**Product**
A radio-controlled, battery-electric, four-wheeled load carrier.

**Who needs it and why**
Demining teams carry stores by hand along cleared lanes. The carrier takes the load, and its operator walks behind.

**Load**
- Payload up to 400 kg, typically including eight 25-litre canisters, each 404 × 312 × 228 mm.
- Flat load floor of at least 0.9 × 1.3 m, no higher than 750 mm.
- Tied down with the teams' 35 mm straps, tensioned to 1 kN.

**Size and mass**
- Fits a trailer bed of 1.85 × 1.2 m.
- Empty mass up to 370 kg.

**Driving, fully loaded**
- At least 6 km/h on the level.
- 15° grass slopes without a time limit; holds there with the power off.
- Climbs a 200 mm step.
- Turns round inside a 2.2 m circle on level soil.
- 40 km on firm tracks per charge.

**Power**
- 5 kW rated drive power.
- Charges from the teams' 51.2 V, 30 A chargers.

**Safety and recovery**
- A stop control within reach of the person walking behind. It must work even if the control electronics fail.
- Stops if radio contact is lost.
- A dead carrier can be freed for towing from outside, without tools.

**Environment**
- Rain, dust, mud, and puddles 200 mm deep.

**Volume, price and maker**
- 30 a year, selling at about US$6,000.
- Made by a small sheet-metal and welding workshop. It has no budget for press dies or injection moulds, and its deburring barrel takes nothing longer than 300 mm.

---

**What the ground asks of the wheels**

I size the drive at the brief's limits: 370 kg empty plus 400 kg of load, or 7,550 N. A 15° grass slope with 0.05 rolling resistance needs 7,550 × 0.307 = 2,320 N. That is 325 N m a side on a 280 mm wheel radius.

The step sets the wheel. A 400 mm wheel would meet a 200 mm edge level with its axle and get no lift from it. I take a 560 × 140 mm bar-lug tyre on a stock 13-inch steel rim, which also suits the price.

**Turning in a lane**

Steered wheels need knuckles and linkage, and still can't turn on the spot. Driving the two sides at different speeds needs neither, but it costs torque. With sideways friction of 0.6, a 995 mm wheelbase and a 940 mm track, each side needs 0.6 × 7,550 × 0.4975 / 0.94 × 0.28 = 670 N m. The wheelbase is kept short for this reason. The wheels are rigidly mounted, which saves the cost of suspension.

**Two motors or four**

Four wheel motors would need four reducers, brakes and controllers. They also couldn't lend a gripping wheel the torque of a slipping one. Two 2.5 kW motors, each driving both wheels of its side by chain, give the 5 kW and suit the price better.

Each motor gives 8 N m steadily and 20 at peak. Through a 30:1 planetary reducer at 90 % that is 216 and 540 N m, inside the reducer's 600. Sprockets of 17 and 27 teeth raise it to 343 and 858 N m a side, or 333 and 832 after 3 % chain loss. The slope comes within 8 N m of the steady figure; the turn uses peak torque. At 3,000 rpm the wheels turn at 63 rpm, which is 6.6 km/h.

A motor, reducer and brake stack is 408 mm long, and the hull is 624 mm wide inside. Two stacks don't fit end to end, so their axes are staggered by 158 mm and they overlap.

**Keeping mud out of the chains**

Open chains would run in grit. Each side gets a welded, oil-filled case, 70 mm wide inside, that doubles as a side member of the hull. The belly between the cases stays at 300 mm. Oil at 205 mm wets the chain, whose lowest point is at 189 mm.

If one chain takes its side's whole peak, it pulls 540 / 0.0518 = 10.4 kN. The heavy 19.05 mm chain breaks at 55 kN, a factor of 5.3. The reducer's output bearings are rated for 20 kN radial, so there is no outboard bearing to align across a weldment.

Chains wear. Instead of idlers, each hub slides 20 mm outward on an 8 mm plate, pushed by a jack screw, and takes up two pitches. The plate's 188 mm hole passes the sprocket with its chain on, a 182 mm circle.

**The hub cartridge**

Two 32008 taper roller bearings sit back to back in a housing bolted to the case, with load centres about 50 mm apart. The long chain pulls 52 mm beyond the inner one: 10.4 × 102 / 50 = 21 kN. A loaded turn standing on two diagonal wheels adds about 15 kN. The bearing's static rating is some 70 kN.

The axle is weakest at the 35 mm relief beside its spline. There, 448 N m of bending gives 106 MPa and 858 N m of torque gives 102 MPa in shear, 206 MPa combined. Quenched and tempered, 42CrMo4 yields at 500 MPa or more, so it carries a single peak. Fatigue isn't shown: it must be worked out at the relief's 2 mm fillets and the outer bearing's 0.8 mm one.

**A deck that balances on its legs**

The deck is 1,000 × 1,440 mm with its top at 668 mm, 86 mm clear of the tyres below its edge tubes. Legs 1,270 mm apart, at the hull's ends, would leave about 540 N m in the middle of the span. I set them 720 mm apart with 360 mm overhangs, so an even load gives 2,725 N/m × 0.36² / 2 = 177 N m over the legs and almost none between. Two 40 mm square tubes with 1.5 mm walls share it at 32 MPa. The legs stand on the chain cases, so the bolts needn't carry the weight.

**Energy, heat and stopping**

Sixteen 100 Ah lithium iron phosphate cells match the 51.2 V charger and hold 5.1 kWh. There is no brake resistor, so charging must end at 90 %, a limit that isn't in the model yet. The spare tenth absorbs about 240 m of loaded descent (1.84 MJ / 7,550 N).

Two fans in the lid blow over the drives. If the filters halve their flow to 185 m³/h, it carries 62 W/K, and an estimated 1.4 kW of loss warms the air by 23 K.

Spring-applied 16 N m brakes on the motors hold 762 N m a side; the slope asks 274. Each stop button has two contacts, wired in series with the other's. They feed a safety relay that cuts the brake coils, the controllers' enable and the main contactor without a processor. One button sits on a rail at the tail, beside the walking operator. Anyone the carrier's front end pushes against couldn't reach it, so a second one stands at that end, 555 mm up. On the hull's wall its head would be 67 mm behind the deck's edge; a welded bracket 62 mm deep brings it to 5 mm. A lever in the same wall releases both brakes by cable.

**Making thirty a year without dies**

Hull, cases, deck and rail frame are laser-cut and bent steel or sawn tube, welded and powder-coated. Mild steel serves most of it; S355 goes into the outer walls, ends and bottoms of the chain cases. Lid and chain covers are flat 5052 aluminium, light to lift off. Edges that hands or straps meet are broken by router, mill or grinder where the piece is too long for the barrel.

The 120 hub housings a year justify a sand-casting pattern, so they have 2° of draft, and both bearing seats are turned in one chucking. Axles are turned, hobbed and ground. Wheels, chains, sprockets, bearings, drives, cells and switchgear are bought.

**Cables, assembly and service**

Leads pass the drive units through rubber-lined guides high on the hull's sides. The rail's harness hangs in a loop and enters by a gland.

The hull is welded in a jig and coated. Hubs are shimmed on the bench and go in with their chains. Drive units drop in from above, and their sprockets go on through a 368 × 228 mm window in each case, where the chains are joined. Electrics, cells, rail frame, lid, deck and wheels follow. A chain is reached by undoing its cover's twelve screws. The battery needs the deck's eight bolts and the lid's 26 screws.

**Check against the brief**

- Payload 400 kg: to be tested; the deck's bearers see 32 MPa standing.
- Load floor and height: met, 1,000 × 1,440 mm at 668 mm.
- Straps: the 35 mm width is met. The rings are rated at 10 kN, but the sheet behind them is to be tested at 1 kN.
- Trailer: met, 1,660 × 1,080 mm with the hubs jacked fully out.
- Empty mass: estimated at 290 kg. It may come nearer 330, so it is to be weighed.
- Speed: met, 6.6 km/h.
- Slope: to be tested. By calculation it asks 325 of 333 N m, and softer grass, or the warmed air round the motors, can use up that margin; then it needs stronger motors. Holding there: met, 274 of 762 N m.
- Step: to be tested. I estimate 750 to 800 N m a side of the 832 available, with the tyres' lugs biting on the edge. When the rear wheels meet the edge, the cases clear it by 10 to 12 mm, which tyre sag can use up. The loaded sag must be worked out before release, and the cases' bottoms raised by what is lacking.
- Turning circle: the size is met, about 1.9 m. The torque is to be tested: with rolling resistance it comes to some 750 of 832 N m a side once the hubs are jacked fully out, and the friction of 0.6 is a guess. Soil that grips harder calls for more peak torque.
- Range: to be tested. Rolling resistance of 0.03, 79 % drive efficiency and 14 Wh/km for brakes, fans and controls give 94 Wh/km, or 49 km. Soft soil at 0.1 cuts that to about 16 km.
- Power and charging: met, 2 × 2.5 kW and a 30 A socket; the chargers' leads need its matching plug.
- Stop and tow release: provided, to be tested. Both stop buttons must be tried before the carrier is released for use.
- Radio loss: open. The receivers and control board are there, but the software that stops the carrier has still to be written and tried.
- Rain, dust, mud and puddles: to be tested. The cases' lower seals stand under water at 200 mm.
- Price: not costed; parts and hours must be added up before release. Two drive units, stock wheels and welded sheet serve it.

There are two more weak spots, and both stay open until the buyer has said how steep and rough the lanes are where it turns. Turning on the spot on a 15° slope would need 670 + 274 = 944 N m on one side, more than there is; that would take bigger motors and reducers. Without suspension, rough ground can leave a wheel in the air; the cure is to add it.

design.py (build123d, millimetres) builds the pieces and their assembly, and ends with product, the parts list, where each made piece names the folder of its shop programs. Its other words: bodies: what moves as one, the first standing still; joins: how the copies of a body hold; joints: a tree, each at 0 in the pose drawn; couples: gears, screws, belts and cables; rolls: how it runs on the floor; cables: drawn only; order: each copy with the way it comes from, and how far; show: about six seconds of the product at work; along: threaded on before the wire is fixed; carries: the load of its use; yearly: how many are made in a year; spec: the ratings, loads, sizes and flows of such a product; drives: what moves each axis; tools: tool points with their payload. Part 1 of 4:

FILE: design.py
"""Electric 4 x 4 skid-steer load carrier for 400 kg. x runs across it, y along it; the rail stands at end A (-y)."""
import functools
import math

from build123d import *


# Wheels: 145/80-13 bar-lug tyres on 4.00B x 13 rims, 4 x 100 with a 58 pilot
TYRE_D, TYRE_W, CARCASS_D, LUGS = 560, 140, 490, 12
BEAD_D, RIM_D, RIM_W, RIM_T, WELL_D, DISC_T = 329.4, 360, 102, 2.5, 296, 4
STUD_PCD, STUD_D, STUDS, PILOT_D = 100, 12.5, 4, 58
WHEELBASE, TRACK, AXLE_Z = 995, 940, TYRE_D / 2  # the wheelbase with new chains

# Hull
HULL_L, HULL_W, FLOOR_Z, HULL_TOP = 1270, 630, 300, 595
TUB_T, SIDE_T = 2, 3
EDGE_BREAK = 0.5  # on the cut edges that a hand or a strap meets
END_Y, SIDE_X = HULL_L / 2, HULL_W / 2
IN_Y, IN_X, IN_Z = END_Y - TUB_T, SIDE_X - SIDE_T, FLOOR_Z + TUB_T
TUBE_W, TUBE_H, TUBE_T, TUBE_R = 40, 20, 1.5, 3
CROSS_Y = (-400, 0, 400)  # floor crossmembers
LEDGE_W, LEDGE_T, LID_T = 30, 6, 3
GASKET_T, GASKET_GAP, STOP_RING_D, GASKET_HOLE = 4.5, 3, 12, 11.6  # closed-cell EPDM sponge, squeezed by a third down to the stop rings, which it grips
LID_X, LID_Y, LID_PITCH_X, LID_PITCH_Y = IN_X - 18, IN_Y - 18, 120, 150
LID_SCREWS = [(s * LID_X, k * LID_PITCH_Y) for s in (1, -1) for k in range(-4, 5)] + [((k - 1.5) * LID_PITCH_X, s * LID_Y) for s in (1, -1) for k in range(4)]
SIDE_LEDGE_HOLES = [(x - IN_X + LEDGE_W / 2, y) for x, y in LID_SCREWS if x == LID_X]
END_LEDGE_HOLES = [(x, y - IN_Y + LEDGE_W / 2) for x, y in LID_SCREWS if y == LID_Y]
DRAINS, WELD_NUT_H = [(-90, -610), (90, 610)], 8
GUIDE_X, GUIDE_Z, GUIDE_HOLE = 275, 548, 50  # cable guides
BONDED_SEAL = {6: (11, 6.7, 1), 8: (14, 8.7, 1), 10: (16, 10.7, 1.5)}  # under each screw head that lies over a hole into the hull

# Cooling: two fans in the lid blow onto the drive units, and the air leaves past the controllers; the deck shelters all four hoods
FANS, OUTLETS = [(110, 79), (-110, -79)], [(0, 400), (0, -400)]
FAN_S, FAN_T, FAN_FIX, FAN_FLANGE, FAN_BORE, FAN_HUB, FAN_ARM, FAN_BLADES = 120, 38, (105, 105), 5, 115.6, 54, 4.5, 5
HOOD_S, HOOD_H, HOOD_T, HOOD_DAM, HOOD_BARS = 150, 36, 2.5, 10, 32
HOOD_SCREWS = [(x + i * FAN_FIX[0] / 2, y + k * FAN_FIX[1] / 2) for x, y in FANS + OUTLETS for i in (-1, 1) for k in (-1, 1)]

# Side members: sealed cases in which the chains dip into oil
CASE_BOTTOM, CASE_KNEE, CASE_TOP, CASE_FOOT, CASE_IN, CASE_T = 160, 350, 495, 590, 70, 3
WALL_X = SIDE_X + CASE_IN
CASE_X = WALL_X + CASE_T
CASE_PLUGS, BREATHER = [(0, 170), (60, 205)], (SIDE_X + CASE_IN / 2, -100)  # drain and oil level in the inner wall; the oil goes in at the breather
COVER, COVER_Z, COVER_T, WINDOW, COVER_PITCH = (428, 288), 348, 3, (368, 228), (100, 130)  # it opens the drive sprocket and both chains to the hand
COVER_SCREWS = [(i * COVER_PITCH[0], k * COVER_PITCH[1]) for i in range(-2, 3) for k in (-1, 0, 1) if k or abs(i) == 2]

# A chain is tightened by sliding its hub on the doubler, an 8 mm plate that is the case's wall from bottom to top; 20 mm take up two pitches
HUB_BACK, HUB_TRAVEL = 3, 20
HUB_SHIFT = (HUB_TRAVEL - HUB_BACK) / 2
HOLE_Y = WHEELBASE / 2 + HUB_SHIFT
DOUBLER_T, DOUBLER_FROM, WELD_LAND, HUB_HOLE = 8, 355, 5, 188  # the hole passes the sprocket with its chain on
HUB_STUDS, HUB_STUD_D, HUB_STUD_L, HUB_STUD_HOLE, HUB_SLOT, HUB_WASHER = (136, 208), 12, 45, 12.2, 13.5, (30, 13, 6)
HUB_RING_BORE, HUB_CORD, HUB_GROOVE_W, HUB_GROOVE_DEPTH = 200, 4, 5.3, 3  # the O-ring lies on its groove's inner wall, squeezed by a quarter
JACK_BLOCK, JACK_D, JACK_L, JACK_GAP = (30, 16, 12), 8, 45, 4.5

# Hubs, with z = 0 on the doubler: 32008 bearings, packed with grease between two 50 x 68 x 8 seals
HUB_X = WALL_X + DOUBLER_T
HUB_S, HUB_FLAT, HUB_EDGE, HUB_R = 238, 80, 189, 20
HUB_IN, HUB_OUT, HUB_FLANGE, BARREL_D, HUB_WAIST, DRAFT = -20, 56, 14, 90, 61, 2
SHAFT_D, CUP_D, BEARING_T, CUP_W, SEAL_D, SEAL_W = 40, 68, 19, 14.5, 50, 8
INNER_BACK, OUTER_BACK = HUB_IN + SEAL_W + 1 + BEARING_T, HUB_OUT - SEAL_W - 1 - BEARING_T  # the cups' shoulders
SHIM, END_PLAY = (50, SHAFT_D + 0.1, 1), 0.05  # the shims are picked from 1.0 to 1.8 to suit each pair of bearings
SHOULDER, FLANGE_Z, FLANGE_T, FLANGE_D, PILOT_H = OUTER_BACK + BEARING_T, 63, 12, 130, 8
BEARING_SEAT, CUP_SEAT = SHAFT_D + 0.01, CUP_D - 0.08  # the cups stay tight in warm aluminium
SPACER_D, SPACER_BORE, WASHER_D, WASHER_T, END_THREAD, SINK_D = 48, SHAFT_D + 0.05, 48, 8, 28, 2.24 * 12  # ISO 10642 M12
WHEEL_FACE, AXLE_TOP, JOURNAL_END, CENTRE_D = FLANGE_Z + FLANGE_T, FLANGE_Z + FLANGE_T + PILOT_H, HUB_IN + 4, 14

# Involute splines: module, teeth, pressure angle, profile shift, and the smallest diameter of shaft and hub
REDUCER_SPLINE = (2, 18, 30, 0.45, 35.6, 36)  # DIN 5480 40 x 2 x 18
AXLE_SPLINE = (1, 37, 20, 0.3, 35.1, 35.6)  # cut with a gear hob, and the sprocket's bore is wire-cut to match
SPLINE_TIP, SPLINE_PLAY = 39.6, 0.03
RELIEF_D, RELIEF_L, RELIEF_R = 35, 14, 2  # the hob runs out here

# Chain drive, heavy series 60H to ISO 606: 10.4 kN on a chain that takes its side's whole peak torque
PITCH, ROLLER_D, LINK_H, LINK_WAIST, LINK_IN, LINK_MID, PIN_D, PIN_L = 19.05, 11.91, 18.1, 14, 12.7, 19.1, 5.95, 29.6
DRIVE_TEETH, WHEEL_TEETH, TOOTH_W, SPROCKET_L, SPROCKET_HUB = 17, 27, 11.9, 44, 66
DRIVE_Y, DRIVE_Z, RATIO = 79, 405, 30
SPROCKET_X = SIDE_X + (CASE_IN - SPROCKET_L) / 2
AXLE_END, SPROCKET_SPACER = SPROCKET_X + 1 - HUB_X, HUB_X + INNER_BACK - END_PLAY - BEARING_T - SPROCKET_X - SPROCKET_L
# each chain: y of its axle, links, x of its middle
CHAINS = [(-WHEELBASE / 2, 84, SPROCKET_X + TOOTH_W / 2), (WHEELBASE / 2, 68, SPROCKET_X + SPROCKET_L - TOOTH_W / 2)]

# Drive units: 140-class reducer, whose own bearings carry the sprocket, 130-frame motor, spring brake with hand release
PAD, PAD_R, PAD_T, REDUCER_PILOT, REDUCER_PCD, REDUCER_SQUARE, REDUCER_FLANGE, REDUCER_L, COLLAR_D = 160, 10, 12, 110, 165, 142, 15, 160, 50
ORING_D, ORING_CORD, GROOVE_W, GROOVE_DEPTH = 122, 2, 3, 1.5  # O-ring 120 x 2, squeezed by a quarter
MOTOR_SQUARE, MOTOR_D, MOTOR_L, MOTOR_PCD, MOTOR_FLANGE, MOTOR_SHAFT = 130, 128, 200, 145, 12, 22
BRAKE_L, BRAKE_PCD, BRAKE_BORE, BRAKE_SOCKET = 48.4, 112, 19, 22
RELEASE_Z, RELEASE_YOKE, RELEASE_ARM, RELEASE_STOP, RELEASE_ANGLE = 40, 68, 130, 90, 10
REDUCER_X = IN_X - PAD_T
MOTOR_X = REDUCER_X - REDUCER_L
BRAKE_X = MOTOR_X - MOTOR_L
PHASE_PITCH, MOTOR_BOX, MOTOR_POST = 25, -155, 94

# Deck
DECK_W, DECK_A, DECK_B, DECK_Z, DECK_T = 1000, -650, 790, 668, 1.5
DECK_L, DECK_Y, FRAME_Z = DECK_B - DECK_A, (DECK_A + DECK_B) / 2, DECK_Z - DECK_T
SLOT_X, SLOT_Y, SLOT_L, SLOT_W = 435, 390, 130, 36
LEG_Y, LEG_W, LEG_T, LEG_BOLTS = -290, 60, 6, (535, 575)
LEGS = (LEG_Y, 2 * DECK_Y - LEG_Y)  # the deck overhangs both pairs alike
LEG_GAP, LEG_BEVEL, LEG_ANGLE, LEG_SLOT = 2, 3, 20, (15, 11)  # the legs stand on the chain cases, clear of the hull; shims fill the gap
LEG_STOP, LEG_STOP_LEAD, LEG_PLAY, SHIM_EDGE = (24, 22, 10), 12, 0.5, 14
LEG_X = SIDE_X + LEG_GAP
BEARER_X = LEG_X - TUBE_W / 2  # the legs lap on the bearers' sides
RIB_Y, OUTRIGGER_Y = (LEGS[0], DECK_Y, LEGS[1]), (LEG_Y, DECK_Y, -LEG_Y)  # cross tubes

# Rail frame at end A
RAIL_Y, RAIL_Z, RAIL_DEPTH, RAIL_TILT, RAIL_T, RAIL_LIP, RAIL_LIP_ANGLE, RAIL_BACK = -862, 770, 112, 6, 3, 48, 60, 26
FRAME_W, STRUT_T, STRUT_ROOT, STRUT_BAR = 620, 6, 590, 9
PANEL_BOTTOM, PANEL_TOP, PANEL_Y, PANEL_LEAN, PANEL_T = 415, 570, -692, 5, 2
PANEL_W = FRAME_W - 2 * STRUT_T
PANEL_TOP_Y = PANEL_Y + (PANEL_TOP - PANEL_BOTTOM) * math.tan(math.radians(PANEL_LEAN))
SLITS, SLIT_PITCH, SLIT_L, SLIT_W, SLIT_ANGLE, SLIT_UP = 4, 100, 104, 3, 47, 70
FOOT_W, FOOT_T, FOOT_X, FOOT_BOLTS = 36, 8, 286, (440, 545)
RING_X, RING_UP, RING_R, RING_WIRE, RING_OFF = 262, 47, 30, 10, 14
REAR_RING_Z, BACKING, BACKING_T = 520, 60, 4
STOP_X, SWITCH_X, FITTING_BACK = -270, 230, 66
RAIL_DOME, RAIL_LAMP, DOME_D, DOME_H, LAMP_D, LAMP_H = (42, 80), (116, 80), 48, 18, 24, 12
STATION, STATION_BASE, STATION_H, STATION_WALL, STATION_FIX, STATION_SCREWS = 70, 27, 53, 2.5, ((0, -24), (0, 24)), ((-28, 0), (28, 0))
CONTACT_BLOCK, ENTRY_D, ENTRIES = 34, 24, [(-12, 0), (12, 0)]  # glands under the stop box and the switch box
GROMMET_HOLE, GLAND_HOLE, GLAND_X, GLAND_Z, LOOP_Y = 25, 16.2, 125, 535, -660

# Battery, 16 cells in two modules
CELL_T, CELL_W, CELL_H, CELLS, POLE_Y, POLE_H, MODULE_Y = 36, 130, 200, 8, 45, 4, 520
TRAY_T, TRAY_PLAY, TRAY_KERB, TRAY_EAR, BAR_W, BAR_T, CUSHION_T, BUSBAR_T = 2, 0.5, 60, 30, 54, 6, 6, 2
CELL_VENT, VENT_WINDOW = (14, 24), (22, 32)  # bar and cushion leave each cell's burst vent free
LINER_T, CUSHION_GAP = 1, 4  # the cells' cans touch neither each other nor steel; the end cushions take up their tolerance and swelling
CELL_PITCH, CELL_Z = CELL_T + LINER_T, IN_Z + TRAY_T + LINER_T
POLE_Z, BAR_Z = CELL_Z + CELL_H + POLE_H, CELL_Z + CELL_H + CUSHION_GAP
TRAY_X, TRAY_Y = (CELLS * CELL_PITCH - LINER_T) / 2 + CUSHION_GAP + TRAY_T, CELL_W / 2 + LINER_T + TRAY_PLAY + TRAY_T
CLAMP_X = TRAY_X + 18
CELL_X = [(k - (CELLS - 1) / 2) * CELL_PITCH for k in range(CELLS)]
SEPARATOR_X = [x + CELL_T / 2 for x in CELL_X[:-1]]

# Electrics, on two heat plates
PLATE_L, PLATE_W, PLATE_T, PLATE_Y, PLATE_FIX = 560, 200, 6, 275, (534, 174)
PLATE_Z = IN_Z + PLATE_T
CONTROLLER_AT, CONTACTOR_AT, FUSE_AT, CONVERTER_AT = (MOTOR_X + MOTOR_BOX, PLATE_Y), (-175, PLATE_Y + 40), (-245, PLATE_Y), (180, PLATE_Y)
BMS_AT, BOX_AT = (-200, -PLATE_Y), (195, -PLATE_Y)
RELAY_AT, RELAY_FIX, RELAY_H, SAFETY_AT, SAFETY_FIX, SAFETY_H = (-65, PLATE_Y + 83), (116, 0), 30, (180, PLATE_Y - 70), (136, 0), 70
RELAY_SOCKETS = {name: (20 * k - 40, 0) for k, name in enumerate(("in", "interlock", "coil", "pilot", "out"))}
SAFETY_SOCKETS = {name: (30 * (k % 4) - 45, 24 * (k // 4) - 12)
                  for k, name in enumerate(("right brake", "left brake", "left controller", "board", "right controller", "contactor", "charge relay", "tow lever"))}
CONTROLLER_FIX, CONTACTOR_FIX, FUSE_FIX, CONVERTER_FIX, BMS_FIX, BOX_FIX = (176, 110), (0, 88), (0, 116), (90, 0), (80, 166), (80, 174)
FOOT_H, POST_H, FUSE_POST, BMS_POST, POST_DEPTH = 4.5, 70, 30, 50, 12
CONTROLLER_POSTS = {"U": (-PHASE_PITCH, -40), "V": (0, -40), "W": (PHASE_PITCH, -40), "+": (-25, 40), "-": (25, 40)}
CONTROLLER_SOCKETS = {"hall": (60, -30), "bus": (60, 5), "brake": (-60, -30)}
CONTACTOR_POSTS, FUSE_POSTS, BMS_POSTS = {"in": (-17, 0), "out": (17, 0)}, {"in": (0, -35), "out": (0, 35)}, {"B": (-25, 45), "P": (25, -40)}
BMS_SOCKETS = [(20, 5), (-20, 5), (-20, -25)]
BOX_L, BOX_W, BOX_H, BOX_WALL, BOX_LID, BOX_SCREWS, BOARD_UP = 160, 120, 50, 3, 6, (106, 146), 11
BOARD_W, BOARD_L, BOARD_T, BOARD_FIX = 90, 120, 1.6, (80, 110)
PLUGS = {"J1": (28, 36), "J2": (28, 0), "J3": (-28, 0), "J4": (-28, 36), "J5": (-20, -38), "J6": (20, -38)}
ISOLATOR_X, CHARGE_X, FITTING_Z = -225, 225, 450
BLOCK_X, TOW_X, DOME_X, UPPER_Z = -160, 0, 150, 555
BLOCK_D, BLOCK_H, BLOCK_FIX, TOW_D, TOW_H, TOW_FIX, TOW_ARM = 44, 35, 60, 44, 45, 60, 100
TOW_CRANK, TOW_LINE, TOW_CABLE_Z = 16, 14, 28  # a quarter turn pulls each release cable 22.6
ISOLATOR_D, ISOLATOR_H, ISOLATOR_FIX, CHARGE_D, CHARGE_H, CHARGE_FIX, WALL_FLANGE = 60, 55, 76, 28, 34, 44, 3
LUG_T, LUG_L, LUG_D = 2.5, 34, 13
NOSE_X, NOSE_OUT, NOSE_W, NOSE_H = -80, 62, 72, 64  # the stop button at end B, on a bracket that brings its head to the deck's edge
NOSE_GLAND_X = NOSE_X - ENTRIES[1][0]  # its lead runs straight from the wall's gland into the station's

CAN_L, CAN_W, CAN_H, CAN_R, CAN_ROWS, CARGO_X = 404, 312, 228, 42, 4, -26
STRAP_W, STRAP_T, BELT_Z, HOOK_X, HOOK_EYE, BAG_AT = 35, 1.5, 790, 17, 82, (-35, -170)
CARGO_Y, CARGO_TOP = CAN_ROWS * CAN_W / 2, DECK_Z + CAN_H

LOW = (Align.CENTER, Align.CENTER, Align.MIN)
HIGH = (Align.CENTER, Align.CENTER, Align.MAX)


# ---------------------------------------------------------------- places and sketch tools

def across(x, y=0, z=0, turn=0):
    """A place whose z points along +x, with its sketch axes on y and z."""
    return Plane((x, y, z), x_dir=(0, 1, 0), z_dir=(1, 0, 0)).location * Rot(0, 0, turn)


def lengthwise(x, y, z, way):
    """A place whose z points along way * y, with its sketch's second axis upright."""
    return Plane((x, y, z), x_dir=(-way, 0, 0), z_dir=(0, way, 0)).location


FLIP = Rot(180, 0, 0)
SIDES = [Location(), Rot(0, 0, 180)]  # the left half is the right one, turned about the middle
RAIL = Pos(0, RAIL_Y, RAIL_Z) * Rot(RAIL_TILT, 0, 0)
PANEL = Pos(0, PANEL_Y, PANEL_BOTTOM) * Rot(90 - PANEL_LEAN, 0, 0)


def polar(r, angle):
    return r * math.cos(math.radians(angle)), r * math.sin(math.radians(angle))


def circle_of(d, n, start=0, at=(0, 0)):
    return [(at[0] + u, at[1] + v) for u, v in (polar(d / 2, start + 360 * k / n) for k in range(n))]


def corners(size, at=(0, 0)):
    return sorted({(at[0] + i * size[0] / 2, at[1] + k * size[1] / 2) for i in (-1, 1) for k in (-1, 1)})


def rounded(points, radii):
    """A face through the points, each corner rounded by its radius."""
    with BuildSketch(mode=Mode.PRIVATE) as shape:
        with BuildLine():
            Polyline(*points, close=True)
        make_face()
        for point, r in zip(points, radii):
            if r:
                fillet(shape.vertices().sort_by_distance((*point, 0))[0], r)
    face = shape.sketch.face()
    return face if face.normal_at().Z > 0 else -face


def folded(points, t):
    """The section of a sheet that lies to the left of the points, bent to an inside radius of its thickness."""
    line = [Vector(p) for p in points]
    left = [(b - a).normalized().rotate(Axis.Z, 90) for a, b in zip(line, line[1:])]
    pairs = list(zip(left[:1] + left, left + left[-1:]))
    other = [p + (a + b) * (t / (1 + a.dot(b))) for p, (a, b) in zip(line, pairs)]
    near = [0] + [2 * t if a.cross(b).Z > 0 else t for a, b in pairs[1:-1]] + [0]
    far = [3 * t - r if r else 0 for r in near]
    return rounded([(p.X, p.Y) for p in line + other[::-1]], near + far[::-1])


def turned(points, radii=None):
    """A solid of revolution about z from its half section (r, z)."""
    section = rounded(points, radii or [0] * len(points))
    with BuildPart(mode=Mode.PRIVATE) as piece:
        with BuildSketch(Plane.XZ):
            add(section)
        revolve(axis=Axis.Z)
    return piece.part


def make_ring(outside, bore, length, edge=0):
    with BuildPart() as ring:
        Cylinder(outside / 2, length, align=LOW)
        Hole(bore / 2)
        if edge:
            chamfer(ring.edges().filter_by(GeomType.CIRCLE), edge)
    return ring.part


def make_plate(outline, t, holes=()):
    """A flat piece from its outline and its holes, (d, places) each."""
    with BuildPart() as plate:
        with BuildSketch():
            add(outline)
            for d, places in holes:
                with Locations(*places):
                    Circle(d / 2, mode=Mode.SUBTRACT)
        extrude(amount=t)
    return plate.part


def rims(blank, face, outline=True):
    """The windows, the slots and the outline of the lower (0) or upper (-1) face of a flat blank."""
    flat = blank.faces().sort_by(Axis.Z)[face]
    return [wire for wire in flat.inner_wires() if len(wire.edges()) > 2] + [flat.outer_wire()] * outline


def deburred(blank, lapped=False):
    """A flat blank with its cut edges broken on both faces; if it is lapped on a frame, its outline stays square underneath."""
    with BuildPart() as plate:
        add(blank)
        chamfer([edge for wire in rims(plate, -1) + rims(plate, 0, not lapped) for edge in wire.edges()], EDGE_BREAK)
    return plate.part


def oblong(w, h, r):
    return rounded([(-w / 2, -h / 2), (w / 2, -h / 2), (w / 2, h / 2), (-w / 2, h / 2)], [r] * 4)


# ---------------------------------------------------------------- chain geometry

def pitch_radius(teeth):
    return PITCH / 2 / math.sin(math.pi / teeth)


@functools.cache
def chain_path(index):
    """The pins of a chain as (y, z), and the angle of its wheel sprocket."""
    axle_y, links, _ = CHAINS[index]
    drive, axle = Vector(DRIVE_Y, DRIVE_Z), Vector(axle_y, AXLE_Z)
    span = axle - drive
    heading = math.degrees(math.atan2(span.Y, span.X))
    spread = math.degrees(math.asin((pitch_radius(WHEEL_TEETH) - pitch_radius(DRIVE_TEETH)) / span.length))
    # each sprocket: centre, teeth, the angle at which the chain runs on, and its wrap in pitches
    wheels = [(drive, DRIVE_TEETH, heading + 90 + spread, DRIVE_TEETH * (0.5 - spread / 180)), (axle, WHEEL_TEETH, heading - 90 - spread, WHEEL_TEETH * (0.5 + spread / 180))]
    run = (links - wheels[0][3] - wheels[1][3]) / 2

    def on(wheel, pitches):
        return wheel[0] + Vector(polar(pitch_radius(wheel[1]), wheel[2] + 360 * pitches / wheel[1]))

    pins, s = [], -wheels[0][2] * DRIVE_TEETH / 360 % 1
    for wheel, other in (wheels, wheels[::-1]):
        first, wrap = s, wheel[3]
        while s < wrap + run:
            pins.append(on(wheel, s) if s < wrap else on(wheel, wrap) + (on(other, 0) - on(wheel, wrap)) * ((s - wrap) / run))
            s += 1
        s -= wrap + run
    tooth = 360 / WHEEL_TEETH
    return [(p.X, p.Y) for p in pins], (wheels[1][2] + first * tooth + tooth / 2) % tooth - tooth / 2


AXLES = [(chain[0], AXLE_Z) for chain in CHAINS]
DRIVE = (DRIVE_Y, DRIVE_Z)
LEG_HOLES = [(y, z) for y in LEGS for z in LEG_BOLTS]
FOOT_HOLES = [(x, z) for x in (-FOOT_X, FOOT_X) for z in FOOT_BOLTS]
# fittings in the wall at end B: hole, pitch of the two screws, place
WALL_FITTINGS = [(ISOLATOR_D, ISOLATOR_FIX, (ISOLATOR_X, FITTING_Z)), (CHARGE_D, CHARGE_FIX, (CHARGE_X, FITTING_Z)), (BLOCK_D, BLOCK_FIX, (BLOCK_X, UPPER_Z)), (TOW_D, TOW_FIX, (TOW_X, UPPER_Z))]
WALL_SCREWS = [p for _, fix, at in WALL_FITTINGS for p in corners((fix, 0), at)]
PLATE_PLACES = [p for way in (1, -1) for p in corners(PLATE_FIX, (0, way * PLATE_Y))]


# ---------------------------------------------------------------- hull

def make_hull_tub():
    section = folded([(-END_Y, HULL_TOP), (-END_Y, FLOOR_Z), (END_Y, FLOOR_Z), (END_Y, HULL_TOP)], TUB_T)
    front = [(9, FOOT_HOLES), (GLAND_HOLE, [(GLAND_X, GLAND_Z)])]
    rear = [(d, [at]) for d, _, at in WALL_FITTINGS] + [(GLAND_HOLE, [(DOME_X, UPPER_Z), (NOSE_GLAND_X, UPPER_Z)]), (4.5, WALL_SCREWS)]
    with BuildPart() as tub:
        with BuildSketch(Plane.YZ):
            add(section)
        extrude(amount=IN_X, both=True)
        for y, holes in ((-IN_Y, front), (END_Y, rear)):
            with BuildSketch(Plane.XZ.offset(-y)):
                for d, places in holes:
                    with Locations(*places):
                        Circle(d / 2)
            extrude(amount=TUB_T, mode=Mode.SUBTRACT)
        for d, places in ((11, DRAINS), (6.6, PLATE_PLACES)):
            with Locations(*[(x, y, IN_Z) for x, y in places]):
                Hole(d / 2, TUB_T)
    return tub.part


def rake(z):
    """How far the raked end of a side member reaches at a height."""
    return CASE_FOOT + (END_Y - CASE_FOOT) * (z - CASE_BOTTOM) / (CASE_KNEE - CASE_BOTTOM)


def hull_side_blank(way=1):
    """The right side, or with way = -1 the left, which has the holes for the deck's legs the other way round."""
    half = [(CASE_FOOT, CASE_BOTTOM), (rake(FLOOR_Z), FLOOR_Z), (END_Y, FLOOR_Z), (END_Y, HULL_TOP)]
    radii = [2 * CASE_T, 2, 2 * TUB_T, 0]
    outline = rounded(half + [(-y, z) for y, z in half[::-1]], radii + radii[::-1])
    holes = [(REDUCER_PILOT + 2 * WELD_LAND, [DRIVE]), (11, [(way * y, z) for y, z in LEG_HOLES] + CASE_PLUGS)]
    return make_plate(outline, SIDE_T, holes)


def make_hull_side(way=1):
    return deburred(hull_side_blank(way))


def make_case_band():
    half = [(CASE_FOOT, CASE_BOTTOM), (END_Y, CASE_KNEE), (END_Y, CASE_TOP - CASE_T)]
    section = folded([(-y, z) for y, z in half[::-1]] + half, CASE_T)
    with BuildPart() as band:
        with BuildSketch():
            add(section)
        extrude(amount=CASE_IN)
    return band.part


def make_case_top():
    return make_plate(oblong(CASE_IN, HULL_L, 0), CASE_T, [(GLAND_HOLE, [(0, BREATHER[1])])])


def case_wall_blank():
    """The outer wall between the two doublers."""
    with BuildPart() as wall:
        with BuildSketch():
            with Locations((0, (CASE_BOTTOM + CASE_TOP) / 2)):
                Rectangle(2 * DOUBLER_FROM, CASE_TOP - CASE_BOTTOM)
            with Locations((0, COVER_Z)):
                RectangleRounded(*WINDOW, 20, mode=Mode.SUBTRACT)
                with Locations(*COVER_SCREWS):
                    Circle(3.3, mode=Mode.SUBTRACT)
        extrude(amount=CASE_T)
    return wall.part


def make_case_wall():
    return deburred(case_wall_blank(), lapped=True)


def make_cover_gasket():
    with BuildPart() as gasket:
        add(make_plate(oblong(*COVER, 14), GASKET_T, [(GASKET_HOLE, COVER_SCREWS)]))
        with BuildSketch():
            RectangleRounded(*WINDOW, 20)
        extrude(amount=GASKET_T, mode=Mode.SUBTRACT)
    return gasket.part


def chain_cover_blank():
    return make_plate(oblong(*COVER, 14), COVER_T, [(6.6, COVER_SCREWS)])


def make_chain_cover():
    return deburred(chain_cover_blank())


def doubler_blank(way):
    """About the middle of its hole, with the case's end toward way; it stands proud of band and top by a weld's land."""
    low, high, end = CASE_BOTTOM - WELD_LAND, CASE_TOP + WELD_LAND, END_Y + WELD_LAND
    points = [(DOUBLER_FROM, low), (rake(low) + WELD_LAND, low), (end, CASE_KNEE), (end, high), (DOUBLER_FROM, high)]
    outline = rounded([(way * (y - HOLE_Y), z - AXLE_Z) for y, z in points], [3, 10, 10, 5, 3])
    return make_plate(outline, DOUBLER_T, [(HUB_HOLE, [(0, 0)]), (HUB_STUD_HOLE, corners(HUB_STUDS))])


def make_hub_doubler(way=1):
    with BuildPart() as doubler:
        add(deburred(doubler_blank(way)))
        with BuildSketch(Plane.XY.offset(DOUBLER_T)):
            Circle(HUB_RING_BORE / 2 + HUB_GROOVE_W)
            Circle(HUB_RING_BORE / 2, mode=Mode.SUBTRACT)
        extrude(amount=-HUB_GROOVE_DEPTH, mode=Mode.SUBTRACT)
    return doubler.part


def make_hub_stud():
    r = HUB_STUD_D / 2
    return turned([(0, 0), (r, 0), (r, HUB_STUD_L - 1), (r - 1, HUB_STUD_L), (0, HUB_STUD_L)])


def make_jack_block():
    return make_plate(oblong(*JACK_BLOCK[:2], 1), JACK_BLOCK[2], [(JACK_D, [(0, 0)])])


def pad_outline():
    """The reducer's pad stands on the floor, over the middle crossmember, and reaches the case's top, so that both take the chains' moment."""
    half, low, high = PAD / 2, IN_Z - DRIVE_Z, CASE_TOP - DRIVE_Z
    step, over = TUBE_W / 2 + 1 - DRIVE_Y, low + TUBE_H
    return rounded([(step, low), (half, low), (half, high), (-half, high), (-half, over), (step, over)], [0, 0, PAD_R, PAD_R, 0, 1])


def make_reducer_pad():
    with BuildPart() as pad:
        add(make_plate(pad_outline(), PAD_T, [(REDUCER_PILOT, [(0, 0)]), (10, circle_of(REDUCER_PCD, 4, 45))]))
        with BuildSketch():
            Circle((ORING_D + GROOVE_W) / 2)
            Circle((ORING_D - GROOVE_W) / 2, mode=Mode.SUBTRACT)
        extrude(amount=GROOVE_DEPTH, mode=Mode.SUBTRACT)
    return pad.part


def make_ring_backing():
    return make_plate(oblong(BACKING, BACKING, 8), BACKING_T)


def make_tube(length, height=TUBE_H, mitred=False):
    """Rectangular tube along x, 40 wide; if mitred, its long side is at -y."""
    with BuildPart() as tube:
        with BuildSketch(Plane.YZ):
            RectangleRounded(TUBE_W, height, TUBE_R)
            RectangleRounded(TUBE_W - 2 * TUBE_T, height - 2 * TUBE_T, TUBE_R - TUBE_T, mode=Mode.SUBTRACT)
        extrude(amount=length / 2, both=True)
        if mitred:
            for way in (1, -1):
                split(bisect_by=Plane((way * (length - TUBE_W) / 2, 0, 0), z_dir=(way, 1, 0)), keep=Keep.BOTTOM)
    return tube.part


def make_crossmember():
    return make_tube(2 * IN_X)


def make_side_ledge():
    return make_plate(oblong(LEDGE_W, 2 * IN_Y, 0), LEDGE_T, [(6, SIDE_LEDGE_HOLES)])


def make_end_ledge():
    return make_plate(oblong(2 * (IN_X - LEDGE_W), LEDGE_W, 0), LEDGE_T, [(6, END_LEDGE_HOLES)])


def lid_blank():
    return make_plate(oblong(HULL_W - 2, HULL_L, 5), LID_T, [(6.6, LID_SCREWS), (FAN_BORE, FANS + OUTLETS), (4.5, HOOD_SCREWS)])


def make_lid():
    return deburred(lid_blank())


def make_lid_gasket():
    with BuildPart() as gasket:
        add(make_plate(oblong(HULL_W - 2, HULL_L, 5), GASKET_T, [(GASKET_HOLE, LID_SCREWS)]))
        with BuildSketch():
            RectangleRounded(2 * (IN_X - LEDGE_W), 2 * (IN_Y - LEDGE_W), 5)
        extrude(amount=GASKET_T, mode=Mode.SUBTRACT)
    return gasket.part


def make_vent_hood():
    """A roof on a ring of bars, with a dam that keeps out water on the lid."""
    r = FAN_BORE / 2
    # its gasket and the filter mat behind the bars are left out
    with BuildPart() as hood:
        with BuildSketch(Plane.XY, Plane.XY.offset(HOOD_H - HOOD_T)):
            RectangleRounded(HOOD_S, HOOD_S, 20)
        extrude(amount=HOOD_T)
        Cylinder(r + HOOD_T, HOOD_DAM, align=LOW)
        Cylinder(r, HOOD_DAM, align=LOW, mode=Mode.SUBTRACT)
        with PolarLocations(r + HOOD_T, HOOD_BARS):
            Box(HOOD_T, 2, HOOD_H, align=LOW)
        with Locations(*corners(FAN_FIX)):
            Cylinder(5, HOOD_H, align=LOW)
            Hole(2.25)
    return hood.part


def make_fan_frame():
    with BuildPart() as frame:
        with BuildSketch(Plane.XY, Plane.XY.offset(FAN_T - FAN_FLANGE)):
            RectangleRounded(FAN_S, FAN_S, 6)
        extrude(amount=FAN_FLANGE)
        Cylinder(FAN_S / 2 - 0.2, FAN_T, align=LOW)
        Hole(FAN_BORE / 2)
        Cylinder(FAN_HUB / 2, FAN_ARM, align=LOW)  # the motor's base, on four struts
        with PolarLocations(0, 2, angular_range=180):
            Box(FAN_BORE + 1, 4.6, FAN_ARM, align=LOW)
        with Locations(*corners(FAN_FIX)):
            Hole(2.15)
    return frame.part


def make_fan_rotor():
    low, high, tip = FAN_ARM + 0.4, FAN_T - 0.5, FAN_BORE / 2 - 1.5
    with BuildPart() as rotor:
        with Locations((0, 0, (low + high) / 2)):
            Cylinder(FAN_HUB / 2, high - low)
            with PolarLocations((FAN_HUB / 2 + tip) / 2 - 4, FAN_BLADES):
                Box(tip - FAN_HUB / 2 + 5, 34, 1.5, rotation=(45, 0, 0))  # flat blades
    return rotor.part


def make_cable_guide():
    reach, half = IN_X - GUIDE_X, GUIDE_HOLE / 2 + 9
    return make_plate(rounded([(-half, -half), (reach, -half), (reach, half), (-half, half)], [25, 0, 0, 25]), TUB_T, [(GUIDE_HOLE, [(0, 0)])])


# ---------------------------------------------------------------- deck

def make_deck_side_tube():
    return make_tube(DECK_L, mitred=True)


def make_deck_end_tube():
    return make_tube(DECK_W, mitred=True)


def make_deck_bearer():
    return make_tube(DECK_L - 2 * TUBE_W, TUBE_W)


def make_bearer_cap():
    return make_plate(rounded([(-TUBE_W / 2, 0), (TUBE_W / 2, 0), (TUBE_W / 2, TUBE_W - TUBE_H), (-TUBE_W / 2, TUBE_W - TUBE_H)], [TUBE_R, TUBE_R, 0, 0]), TUBE_T)


def make_deck_rib():
    return make_tube(2 * BEARER_X - TUBE_W)


def make_deck_outrigger():
    return make_tube(DECK_W / 2 - BEARER_X - 1.5 * TUBE_W)


def deck_sheet_blank():
    with BuildPart() as sheet:
        with BuildSketch():
            RectangleRounded(DECK_W - 2 * TUBE_R, DECK_L - 2 * TUBE_R, 3)
            with Locations(*corners((2 * SLOT_X, 2 * SLOT_Y), (0, -DECK_Y))):
                RectangleRounded(SLOT_W, SLOT_L, 8, mode=Mode.SUBTRACT)  # straps pass round the edge tube
        extrude(amount=DECK_T)
    return sheet.part


def make_deck_sheet():
    return deburred(deck_sheet_blank(), lapped=True)


def leg_blank():
    top = FRAME_Z - TUBE_H
    outline = rounded([(-LEG_W / 2, CASE_TOP), (LEG_W / 2, CASE_TOP), (LEG_W / 2, top), (-LEG_W / 2, top)], [5, 5, 0, 0])
    with BuildPart() as leg:
        with BuildSketch():
            add(outline)
            with Locations(*[(0, z) for z in LEG_BOLTS]):
                SlotOverall(*LEG_SLOT, mode=Mode.SUBTRACT)
        extrude(amount=LEG_T)
    return leg.part


def make_deck_leg():
    """The bevel on its foot leads it in over the lid's edge."""
    with BuildPart() as leg:
        add(leg_blank())
        split(bisect_by=Plane((0, CASE_TOP, LEG_BEVEL), z_dir=(0, *polar(1, 90 - LEG_ANGLE))))
    return leg.part


def make_leg_shim():
    """It is pushed in sideways behind a leg, in 1, 2 or 3 mm to suit the gap."""
    with BuildPart() as shim:
        with BuildSketch():
            with Locations((0, sum(LEG_BOLTS) / 2)):
                RectangleRounded(LEG_W, LEG_BOLTS[1] - LEG_BOLTS[0] + 2 * SHIM_EDGE, 3)
            with Locations(*[(LEG_W / 2, z) for z in LEG_BOLTS]):
                SlotCenterToCenter(LEG_W, LEG_SLOT[1], mode=Mode.SUBTRACT)
        extrude(amount=LEG_GAP)
    return shim.part


def make_leg_stop():
    """A pair of these leads a leg down into its place along the hull."""
    w, h, t = LEG_STOP
    return make_plate(rounded([(0, 0), (w, 0), (w, h), (LEG_STOP_LEAD, h), (0, h - LEG_STOP_LEAD)], [0, 0, 3, 3, 3]), t)


# ---------------------------------------------------------------- rail frame

def strut_blank():
    nose, knee, root = Vector(RAIL_Y, RAIL_Z), Vector(PANEL_TOP_Y, PANEL_TOP), Vector(-END_Y, STRUT_ROOT)
    back = nose + Vector(polar(RAIL_DEPTH, RAIL_TILT))
    outline = rounded([(p.X, p.Y) for p in (nose, knee, Vector(PANEL_Y, PANEL_BOTTOM), Vector(-END_Y, PANEL_BOTTOM), root, back)], [2 * RAIL_T, 20, 4, 0, 0, 2 * RAIL_T])
    fore, aft = [nose + (knee - nose) * f for f in (0.14, 0.55, 0.98)], [back + (root - back) * f for f in (0.12, 0.55, 0.98)]
    windows = []
    for a, b, c in ((fore[0], fore[1], aft[0]), (aft[0], fore[1], aft[1]), (fore[1], fore[2], aft[1]), (aft[1], fore[2], aft[2])):
        sides = [(b - c).length, (c - a).length, (a - b).length]
        middle, room = (a * sides[0] + b * sides[1] + c * sides[2]) / sum(sides), (b - a).cross(c - a).length / sum(sides)
        windows.append(rounded([tuple(middle + (p - middle) * (1 - STRUT_BAR / room))[:2] for p in (a, b, c)], [4] * 3))
    with BuildPart() as strut:
        with BuildSketch():
            add(outline)
            add(windows, mode=Mode.SUBTRACT)
        extrude(amount=STRUT_T)
    return strut.part


def make_strut():
    return deburred(strut_blank())


STATION_HOLES = [(x + u, FITTING_BACK + v) for x in (STOP_X, SWITCH_X) for u, v in STATION_FIX]


def rail_blank():
    section = folded([(RAIL_DEPTH, -RAIL_BACK), (RAIL_DEPTH, 0), (0, 0), polar(RAIL_LIP, -RAIL_LIP_ANGLE)], RAIL_T)
    with BuildPart() as rail:
        with BuildSketch(Plane.YZ):
            add(section)
        extrude(amount=PANEL_W / 2, both=True)
        with BuildSketch():
            with Locations((STOP_X, FITTING_BACK), (SWITCH_X, FITTING_BACK)):
                SlotCenterToCenter(math.dist(*ENTRIES), ENTRY_D)
            with Locations(RAIL_DOME, RAIL_LAMP):
                Circle(GLAND_HOLE / 2)
            with Locations(*STATION_HOLES):
                Circle(2.25)
        extrude(amount=-RAIL_T, mode=Mode.SUBTRACT)
    return rail.part


def make_rail():
    """The rail is a handhold, so both its lips have their edges broken."""
    with BuildPart() as rail:
        add(rail_blank())
        chamfer(rail.edges().filter_by(Axis.X).sort_by(Axis.Z)[:4], EDGE_BREAK)
    return rail.part


def end_panel_blank():
    section = folded([(-END_Y, PANEL_TOP), (PANEL_TOP_Y, PANEL_TOP), (PANEL_Y, PANEL_BOTTOM), (-END_Y, PANEL_BOTTOM)], PANEL_T)
    with BuildPart() as panel:
        with BuildSketch(Plane.YZ):
            add(section)
        extrude(amount=PANEL_W / 2, both=True)
        with BuildSketch(Plane(PANEL)):
            with Locations((0, SLIT_UP)):
                with GridLocations(SLIT_PITCH, 0, SLITS, 1):
                    SlotOverall(SLIT_L, SLIT_W, rotation=SLIT_ANGLE)
                    SlotOverall(SLIT_L, SLIT_W, rotation=-SLIT_ANGLE)
        extrude(amount=-PANEL_T, mode=Mode.SUBTRACT)
        with Locations((GLAND_X, LOOP_Y, PANEL_TOP)):
            Hole(GROMMET_HOLE / 2, PANEL_T)
    return panel.part


def slits(panel):
    """The crosses' outlines on the panel's front."""
    return panel.faces().filter_by(Plane(PANEL)).sort_by(Axis.Y)[0].inner_wires()


def make_end_panel():
    with BuildPart() as panel:
        add(end_panel_blank())
        chamfer([edge for slit in slits(panel) for edge in slit.edges()], EDGE_BREAK)
    return panel.part


def make_frame_foot():
    out, low, high = PANEL_W / 2 - FOOT_X, PANEL_BOTTOM + 8, PANEL_TOP - 8
    outline = rounded([(out - FOOT_W, low), (out, low), (out, high), (out - FOOT_W, high)], [8, 0, 0, 8])
    return make_plate(outline, FOOT_T, [(8, [(0, z) for z in FOOT_BOLTS])])


def make_lashing_ring():
    with BuildPart() as ring:
        with Locations((0, 0, RING_OFF)):
            Torus(RING_R, RING_WIRE / 2)
    return ring.part


def make_ring_saddle():
    with BuildPart() as saddle:
        with BuildSketch(Plane.YZ):
            with Locations((RING_R, RING_OFF)):
                Circle(10)
                Rectangle(20, RING_OFF, align=(Align.CENTER, Align.MAX))
                Circle(RING_WIRE / 2 + 0.8, mode=Mode.SUBTRACT)
            with Locations((RING_R + 4, 0)):
                Rectangle(36, 4, align=(Align.CENTER, Align.MIN))
        extrude(amount=6, both=True)
    return saddle.part


# ---------------------------------------------------------------- wheels and hubs

def make_tyre():
    bead, lip, crown, half = BEAD_D / 2, RIM_D / 2, CARCASS_D / 2, RIM_W / 2
    outer = [(bead, half - 14), (bead, half), (lip + 1, half), (lip + 20, TYRE_W / 2 - 5), (crown - 12, TYRE_W / 2 - 9), (crown, 20)]
    inner = [(crown - 8, 18), (crown - 18, TYRE_W / 2 - 16), (lip + 20, TYRE_W / 2 - 12), (lip, half - 10)]
    outer_r, inner_r = [0, 0, 0, 25, 25, 60], [50, 18, 18, 0]
    loop = outer + [(r, -z) for r, z in outer[::-1]] + [(r, -z) for r, z in inner[::-1]] + inner
    carcass = turned(loop, outer_r + outer_r[::-1] + inner_r[::-1] + inner_r)
    with BuildPart() as tread:  # the room that the lugs fill
        with BuildSketch(Plane.XZ):
            with BuildLine():
                side, shoulder = TYRE_W / 2, TYRE_D / 2 - 20
                ThreePointArc((shoulder, -side), (TYRE_D / 2, 0), (shoulder, side))
                under = [(shoulder, side), (lip + 34, side), (lip + 28, side - 10), (crown - 13, side - 20), (crown - 4, 18)]
                Polyline(*under, *[(r, -z) for r, z in under[::-1]])
            make_face()
        revolve(axis=Axis.Z)
    with BuildPart() as lug:  # one bar of the chevron, from past the middle to the shoulder
        with BuildSketch(Plane.YZ.offset(lip + 14)):
            Polygon((-66, -10), (-9, 32), (9, TYRE_W / 2 + 4), (-9, TYRE_W / 2 + 10), (-25, 44), (-78, 5), align=None)
        extrude(amount=TYRE_D / 2 - lip - 12)
        add(tread.part.rotate(Axis.Z, 180), mode=Mode.INTERSECT)
    with BuildPart() as tyre:
        add(carcass)
        add([lug.part.rotate(Axis.Z, 360 * k / LUGS) for k in range(LUGS)] + [mirror(lug.part, Plane.XY, mode=Mode.PRIVATE).rotate(Axis.Z, 360 * (k + 0.5) / LUGS) for k in range(LUGS)])
    return tyre.part


def make_rim():
    bead, lip, well, half, t = BEAD_D / 2, RIM_D / 2, WELL_D / 2, RIM_W / 2, RIM_T
    face = HUB_X + WHEEL_FACE - TRACK / 2
    out = [(well, 20), (bead, 30), (bead, half), (lip, half), (lip, half + 8), (lip - t, half + 8), (lip - t, half + t), (bead - t, half + t), (bead - t, 32), (well - t, 22)]
    radii = [4, 4, 0, 4, 1, 1, 1.5, 2.5, 3, 6]
    band = turned([(r, -z) for r, z in out[::-1]] + out, radii[::-1] + radii)
    dish = [(PILOT_D / 2 + 0.1, face), (FLANGE_D / 2 + 6, face), (well - 22, face + 6), (well - 1, face + 2)]
    disc = turned(dish + [(r, z + DISC_T) for r, z in dish[::-1]], [0, 40, 40, 0, 0, 40, 40, 0])
    with BuildPart() as rim:
        add([band, disc])
        with Locations(*[(*p, face + DISC_T) for p in circle_of(STUD_PCD, STUDS)]):
            CounterSinkHole(7, 9, DISC_T, 60)
        with Locations(Rot(0, 0, 225) * Pos(well + 8, 0, 25.5) * Rot(0, -30, 0)):  # valve
            Cylinder(4, 24, align=LOW)
    return rim.part


def make_wheel_stud():
    return turned([(0, -4), (10, -4), (10, 0), (STUD_D / 2 + 0.02, 0), (STUD_D / 2 + 0.02, FLANGE_T - 1), (6, FLANGE_T - 1), (6, 32), (5, 33), (0, 33)])


def make_wheel_nut():
    with BuildPart() as nut:
        with BuildSketch():
            RegularPolygon(9.5, 6, major_radius=False)
        extrude(amount=13)
        Cone(9 - 3.4 * math.tan(math.radians(30)), 9, 3.4, align=HIGH)
        Hole(6)
    return nut.part


def hub_section(reach):
    """The hub housing with a round flange of that reach, as (r, z) or (r, z, fillet): the inner half, the outer half, and the bore from the outer end."""
    lean, r, cup, waist = math.tan(math.radians(DRAFT)), BARREL_D / 2, CUP_SEAT / 2, HUB_WAIST / 2
    inner = [(r, HUB_IN), (r - lean * HUB_IN, 0, 4), (reach, 0)]
    outer = [(reach, HUB_FLANGE), (r + lean * (HUB_OUT - HUB_FLANGE), HUB_FLANGE, 8), (r, HUB_OUT)]
    bore = [(cup + 1, HUB_OUT), (cup, HUB_OUT - 1), (cup, OUTER_BACK), (waist, OUTER_BACK), (waist, INNER_BACK), (cup, INNER_BACK), (cup, HUB_IN + 1), (cup + 1, HUB_IN)]
    return inner, outer, bore


def hub_outline():
    """The flange covers the O-ring over the hub's whole travel; the jack screw bears on a flat."""
    half = [(HUB_EDGE / 2, -HUB_S / 2), (HUB_S / 2, -HUB_FLAT / 2), (HUB_S / 2, HUB_FLAT / 2), (HUB_EDGE / 2, HUB_S / 2)]
    return rounded(half + [(-u, -v) for u, v in half], [HUB_R] * 8)


def turned_with_fillets(section):
    return turned([p[:2] for p in section], [p[2] if len(p) > 2 else 0 for p in section])


def make_hub_housing():
    with BuildPart() as housing:
        add(turned_with_fillets(sum(hub_section(HUB_S), [])))
        with BuildSketch(Plane.XY.offset(HUB_IN)):
            add(hub_outline())
        extrude(amount=HUB_OUT - HUB_IN, mode=Mode.INTERSECT)
        with BuildSketch():
            with Locations(*corners(HUB_STUDS)):
                SlotCenterToCenter(HUB_BACK + HUB_TRAVEL, HUB_SLOT)
        extrude(amount=HUB_FLANGE, mode=Mode.SUBTRACT)
    return housing.part


def spline_outline(spline, shaft=False):
    """The section of a splined bore, or of its shaft, whose teeth are thinner by the play; a tooth of the shaft lies on x."""
    module, teeth, pressure_angle, shift, root, bore = spline
    low, high = (root if shaft else bore) / 2, SHAFT_D / 2
    pitch, angle = module * teeth / 2, math.radians(pressure_angle)
    thick = module * (math.pi / 2 + 2 * shift * math.tan(angle)) - SPLINE_PLAY * shaft

    def flank(r, way, tooth):
        there = math.acos(pitch * math.cos(angle) / r)
        return polar(r, tooth + way * math.degrees(thick / 2 / pitch + math.tan(angle) - angle - math.tan(there) + there))

    step = 360 / teeth
    with BuildSketch(mode=Mode.PRIVATE) as outline:
        with BuildLine():
            for tooth in (k * step for k in range(teeth)):
                for way in (-1, 1):
                    ThreePointArc(*[flank(r, way, tooth) for r in (low, (low + high) / 2, high)])
                ThreePointArc(flank(high, -1, tooth), polar(high, tooth), flank(high, 1, tooth))
                ThreePointArc(flank(low, 1, tooth), polar(low, tooth + step / 2), flank(low, -1, tooth + step))
        make_face()
    return outline.sketch


def spline_gaps(spline):
    """What is cut from a shaft's end to leave its spline."""
    with BuildSketch(mode=Mode.PRIVATE) as gaps:
        Circle(SHAFT_D)
        add(spline_outline(spline, shaft=True), mode=Mode.SUBTRACT)
    return gaps.sketch


def axle_section():
    """The axle as (r, z) or (r, z, fillet), each from its end toward the rim of the flange: the spline's blank, the relief, the shank, the wheel's side."""
    tip, journal, land, flange, pilot = SPLINE_TIP / 2, BEARING_SEAT / 2, SEAL_D / 2, FLANGE_D / 2, PILOT_D / 2
    blank = [(tip - 1, AXLE_END), (tip, AXLE_END + 1)]
    relief = [(tip, JOURNAL_END - RELIEF_L), (RELIEF_D / 2, JOURNAL_END - RELIEF_L, RELIEF_R), (RELIEF_D / 2, JOURNAL_END, RELIEF_R)]
    shank = [(tip, JOURNAL_END), (journal, JOURNAL_END + 1), (journal, SHOULDER, 0.8), (land - 1, SHOULDER), (land, SHOULDER + 1.5),
             (land, FLANGE_Z, 3), (flange - 1, FLANGE_Z), (flange, FLANGE_Z + 1)]
    nose = [(pilot - 1, AXLE_TOP), (pilot, AXLE_TOP - 1), (pilot, WHEEL_FACE), (flange - 1, WHEEL_FACE), (flange, WHEEL_FACE - 1)]
    return blank, relief, shank, nose


def make_axle():
    blank, relief, shank, nose = axle_section()
    gaps = spline_gaps(AXLE_SPLINE)
    with BuildPart() as axle:
        add(turned_with_fillets([(0, AXLE_END), *blank, *relief, *shank, *nose[::-1], (0, AXLE_TOP)]))
        with BuildSketch(Plane.XY.offset(AXLE_END)):
            add(gaps)
        extrude(amount=JOURNAL_END - RELIEF_L / 2 - AXLE_END, mode=Mode.SUBTRACT)
        with Locations(Pos(0, 0, AXLE_END) * FLIP):
            CounterSinkHole(6, CENTRE_D / 2, END_THREAD, 60)  # M12, with a centre
            Hole(5.1, END_THREAD + 4)
        with PolarLocations(STUD_PCD / 2, STUDS):
            Hole(STUD_D / 2)
    return axle.part

def make_cone_spacer():
    """With its shims it sets the bearings' end play."""
    return make_ring(SPACER_D, SPACER_BORE, OUTER_BACK - INNER_BACK + END_PLAY - SHIM[2], 0.5)


def make_sprocket_spacer():
    """The inner seal runs on it."""
    return make_ring(SEAL_D, SPACER_BORE, SPROCKET_SPACER, 0.5)


def make_end_washer():
    with BuildPart() as washer:
        add(make_ring(WASHER_D, 13, WASHER_T, 0.5))
        with Locations((0, 0, WASHER_T)):
            CounterSinkHole(6.5, SINK_D / 2, WASHER_T, 90)
    return washer.part


def make_bearing_cup():
    return turned([(28.24, 0), (CUP_D / 2, 0), (CUP_D / 2, CUP_W), (31.81, CUP_W)], [0, 1, 0, 0])


def make_bearing_cone():
    ring = turned([(SHAFT_D / 2, 0), (23.2, 0), (23.2, 2.5), (22.5, 2.5), (25, 15.4), (27.2, 15.4), (27.2, BEARING_T), (SHAFT_D / 2, BEARING_T)], [0] * 7 + [1])
    with BuildPart() as cone:
        add(ring)
        with Locations(*[Rot(0, 0, 360 * k / 22) * Pos(27, 0, 8.93) * Rot(0, 12.36, 0) for k in range(22)]):
            Cone(3.13, 3.47, 12.9)  # rollers
    return cone.part


def make_shaft_seal():
    r, out = SEAL_D / 2, CUP_D / 2
    return turned([(r, 0.3), (r + 2, 0), (out - 0.8, 0), (out, 0.8), (out, SEAL_W - 0.8), (out - 0.8, SEAL_W), (out - 3, SEAL_W), (out - 3, 2.2), (r + 2.6, 2.2),
                   (r + 2.8, 7.6), (r + 1.8, 7.6), (r, 5.8), (r + 1.6, 2.2), (r, 0.8)])


# ---------------------------------------------------------------- chain drive

def sprocket_outline(teeth):
    p, seat = pitch_radius(teeth), 0.505 * ROLLER_D
    tip = p + 4
    with BuildSketch(mode=Mode.PRIVATE) as gap:
        with BuildLine():
            u, v = polar(seat, 120)
            ThreePointArc((p + u, v), (p - seat, 0), (p + u, -v))
            Polyline((p + u, -v), (tip, -8.9), (tip, 8.9), (p + u, v))
        make_face()
    with BuildSketch(mode=Mode.PRIVATE) as outline:
        Circle(tip)
        with PolarLocations(0, teeth):
            add(gap.sketch, mode=Mode.SUBTRACT)
    return outline.sketch


def make_sprocket(teeth, rows, spline):
    """A sprocket with a splined bore, and its rows of teeth at the ends of the hub."""
    outline, bore = sprocket_outline(teeth), spline_outline(spline)
    with BuildPart() as sprocket:
        Cylinder(SPROCKET_HUB / 2, SPROCKET_L, align=LOW)
        for z in rows:
            with BuildSketch(Plane.XY.offset(z)):
                add(outline)
            extrude(amount=TOOTH_W)
        with BuildSketch():
            add(bore)
        extrude(amount=SPROCKET_L, mode=Mode.SUBTRACT)
    return sprocket.part


def make_chain(index):
    pins = [Vector(p) for p in chain_path(index)[0]]
    links = [Location((a + b) / 2, (0, 0, math.degrees(math.atan2(b.Y - a.Y, b.X - a.X)))) for a, b in zip(pins, pins[1:] + pins[:1])]
    with BuildSketch(mode=Mode.PRIVATE) as plate:
        with BuildLine():
            u, v = polar(LINK_H / 2, 60)
            neck = PITCH / 2 - u
            for way in (1, -1):
                ThreePointArc((way * neck, v), (way * (PITCH + LINK_H) / 2, 0), (way * neck, -v))
                ThreePointArc((neck, way * v), (0, way * LINK_WAIST / 2), (-neck, way * v))
        make_face()
    thick = (LINK_MID - LINK_IN) / 2
    with BuildPart() as chain:
        for z, some in ((LINK_IN / 2, links[::2]), (LINK_MID / 2 + 0.2, links[1::2])):
            with BuildSketch(Plane.XY.offset(z), Plane.XY.offset(-z - thick)):
                with Locations(*some):
                    add(plate.sketch)
            extrude(amount=thick, dir=(0, 0, 1), clean=False)
        with Locations(*pins):
            add(turned([(0, -PIN_L / 2), (PIN_D / 2, -PIN_L / 2), (PIN_D / 2, -LINK_IN / 2), (ROLLER_D / 2, -LINK_IN / 2),
                        (ROLLER_D / 2, LINK_IN / 2), (PIN_D / 2, LINK_IN / 2), (PIN_D / 2, PIN_L / 2), (0, PIN_L / 2)]), clean=False)
    return chain.part


def make_reducer_case():
    with BuildPart() as case:
        with BuildSketch():
            RectangleRounded(REDUCER_SQUARE, REDUCER_SQUARE, 12)
        extrude(amount=-REDUCER_FLANGE)
        Cylinder(REDUCER_PILOT / 2 - 0.02, 8, align=LOW)
        chamfer(case.edges().group_by(Axis.Z)[-1], 1)
        Cylinder(REDUCER_SQUARE / 2 - 1, REDUCER_L - 24, align=HIGH)
        with BuildSketch(Plane.XY.offset(-REDUCER_L)):
            RectangleRounded(MOTOR_SQUARE, MOTOR_SQUARE, 20, rotation=45)
        extrude(amount=24)
        add(turned([(0, 8), (COLLAR_D / 2 + 0.05, 8), (COLLAR_D / 2 + 0.05, -30), (58, -30), (58, -112), (20.05, -112), (20.05, 4 - REDUCER_L), (REDUCER_PILOT / 2, 4 - REDUCER_L),
                    (REDUCER_PILOT / 2, -REDUCER_L), (0, -REDUCER_L)]), mode=Mode.SUBTRACT)
        with PolarLocations(REDUCER_PCD / 2, 4, 45):
            Hole(5.5, REDUCER_FLANGE)
        with Locations(*[Pos(*p, -REDUCER_L) * FLIP for p in circle_of(MOTOR_PCD, 4)]):
            Hole(4, 18)
    return case.part


SHAFT_END = SPROCKET_X + SPROCKET_L - 1 - REDUCER_X


def make_reducer_output():
    collar, r, gaps = SPROCKET_X - REDUCER_X, SPLINE_TIP / 2, spline_gaps(REDUCER_SPLINE)
    with BuildPart() as output:
        add(turned([(0, -70), (55, -70), (55, -30.1), (COLLAR_D / 2, -30.1), (COLLAR_D / 2, collar), (r, collar), (r, SHAFT_END - 1), (r - 1, SHAFT_END), (0, SHAFT_END)]))
        with BuildSketch(Plane.XY.offset(collar)):
            add(gaps)
        extrude(amount=SPROCKET_L, mode=Mode.SUBTRACT)
        with Locations((0, 0, SHAFT_END)):
            Hole(6, END_THREAD)
    return output.part


def make_reducer_input():
    with BuildPart() as hub:
        add(turned([(0, -70.5), (30, -70.5), (30, -111.9), (20, -111.9), (20, 6 - REDUCER_L), (0, 6 - REDUCER_L)]))
        with Locations((0, 0, -REDUCER_L)):
            Cylinder(MOTOR_SHAFT / 2, 52, align=LOW, mode=Mode.SUBTRACT)
            Box(MOTOR_SHAFT / 2 + 2.8, 6, 52, align=(Align.MIN, Align.CENTER, Align.MIN), mode=Mode.SUBTRACT)
    return hub.part


def make_motor_case():
    with BuildPart() as case:
        with BuildSketch():
            RectangleRounded(MOTOR_SQUARE, MOTOR_SQUARE, 20, rotation=45)
        extrude(amount=-MOTOR_FLANGE)
        Cylinder(REDUCER_PILOT / 2 - 0.02, 3, align=LOW)
        Cylinder(MOTOR_D / 2, MOTOR_L, align=HIGH)
        with Locations(*[Rot(0, 0, a) * Pos(MOTOR_D / 2, 0, -MOTOR_L / 2) for a in range(130, 411, 20)]):
            Box(10, 8, MOTOR_L - 50, mode=Mode.SUBTRACT)  # cooling ribs
        with Locations((0, 40, MOTOR_BOX)):
            Box(50, MOTOR_POST - 46, 80, align=(Align.CENTER, Align.MIN, Align.CENTER))  # terminal block
        with Locations((0, 76, MOTOR_BOX + 40)):
            Cylinder(6, 10, align=LOW)  # socket of the Hall sensors and the thermistor
        with Locations(*[Pos(0, MOTOR_POST, MOTOR_BOX + k * PHASE_PITCH) * Rot(-90, 0, 0) for k in (-1, 0, 1)]):
            Cylinder(8, 7, align=HIGH)
            Hole(3, POST_DEPTH)
        add(turned([(0, 3), (12.55, 3), (12.55, -25), (38.5, -25), (38.5, 25 - MOTOR_L), (12.55, 25 - MOTOR_L), (12.55, -MOTOR_L), (0, -MOTOR_L)]), mode=Mode.SUBTRACT)
        with PolarLocations(MOTOR_PCD / 2, 4):
            Hole(4.5, MOTOR_FLANGE)
        with Locations(*[Pos(*p, -MOTOR_L) * FLIP for p in circle_of(BRAKE_PCD, 3, -90)]):
            Hole(3, 15)
    return case.part


def make_motor_rotor():
    front, rear = MOTOR_SHAFT / 2 - 0.01, BRAKE_BORE / 2 - 0.01
    with BuildPart() as rotor:
        add(turned([(0, 50), (front - 1, 50), (front, 49), (front, 3), (12.5, 3), (12.5, -25.1), (38, -25.1), (38, 25.1 - MOTOR_L), (12.5, 25.1 - MOTOR_L),
                    (12.5, -MOTOR_L), (rear, -MOTOR_L), (rear, -MOTOR_L - 22), (0, -MOTOR_L - 22)]))
        for r, z, length in ((front, 28, 36), (rear, -MOTOR_L - 11, 18)):  # its two keys
            with Locations((r, 0, z)):
                Box(5, 5.98, length)
    return rotor.part
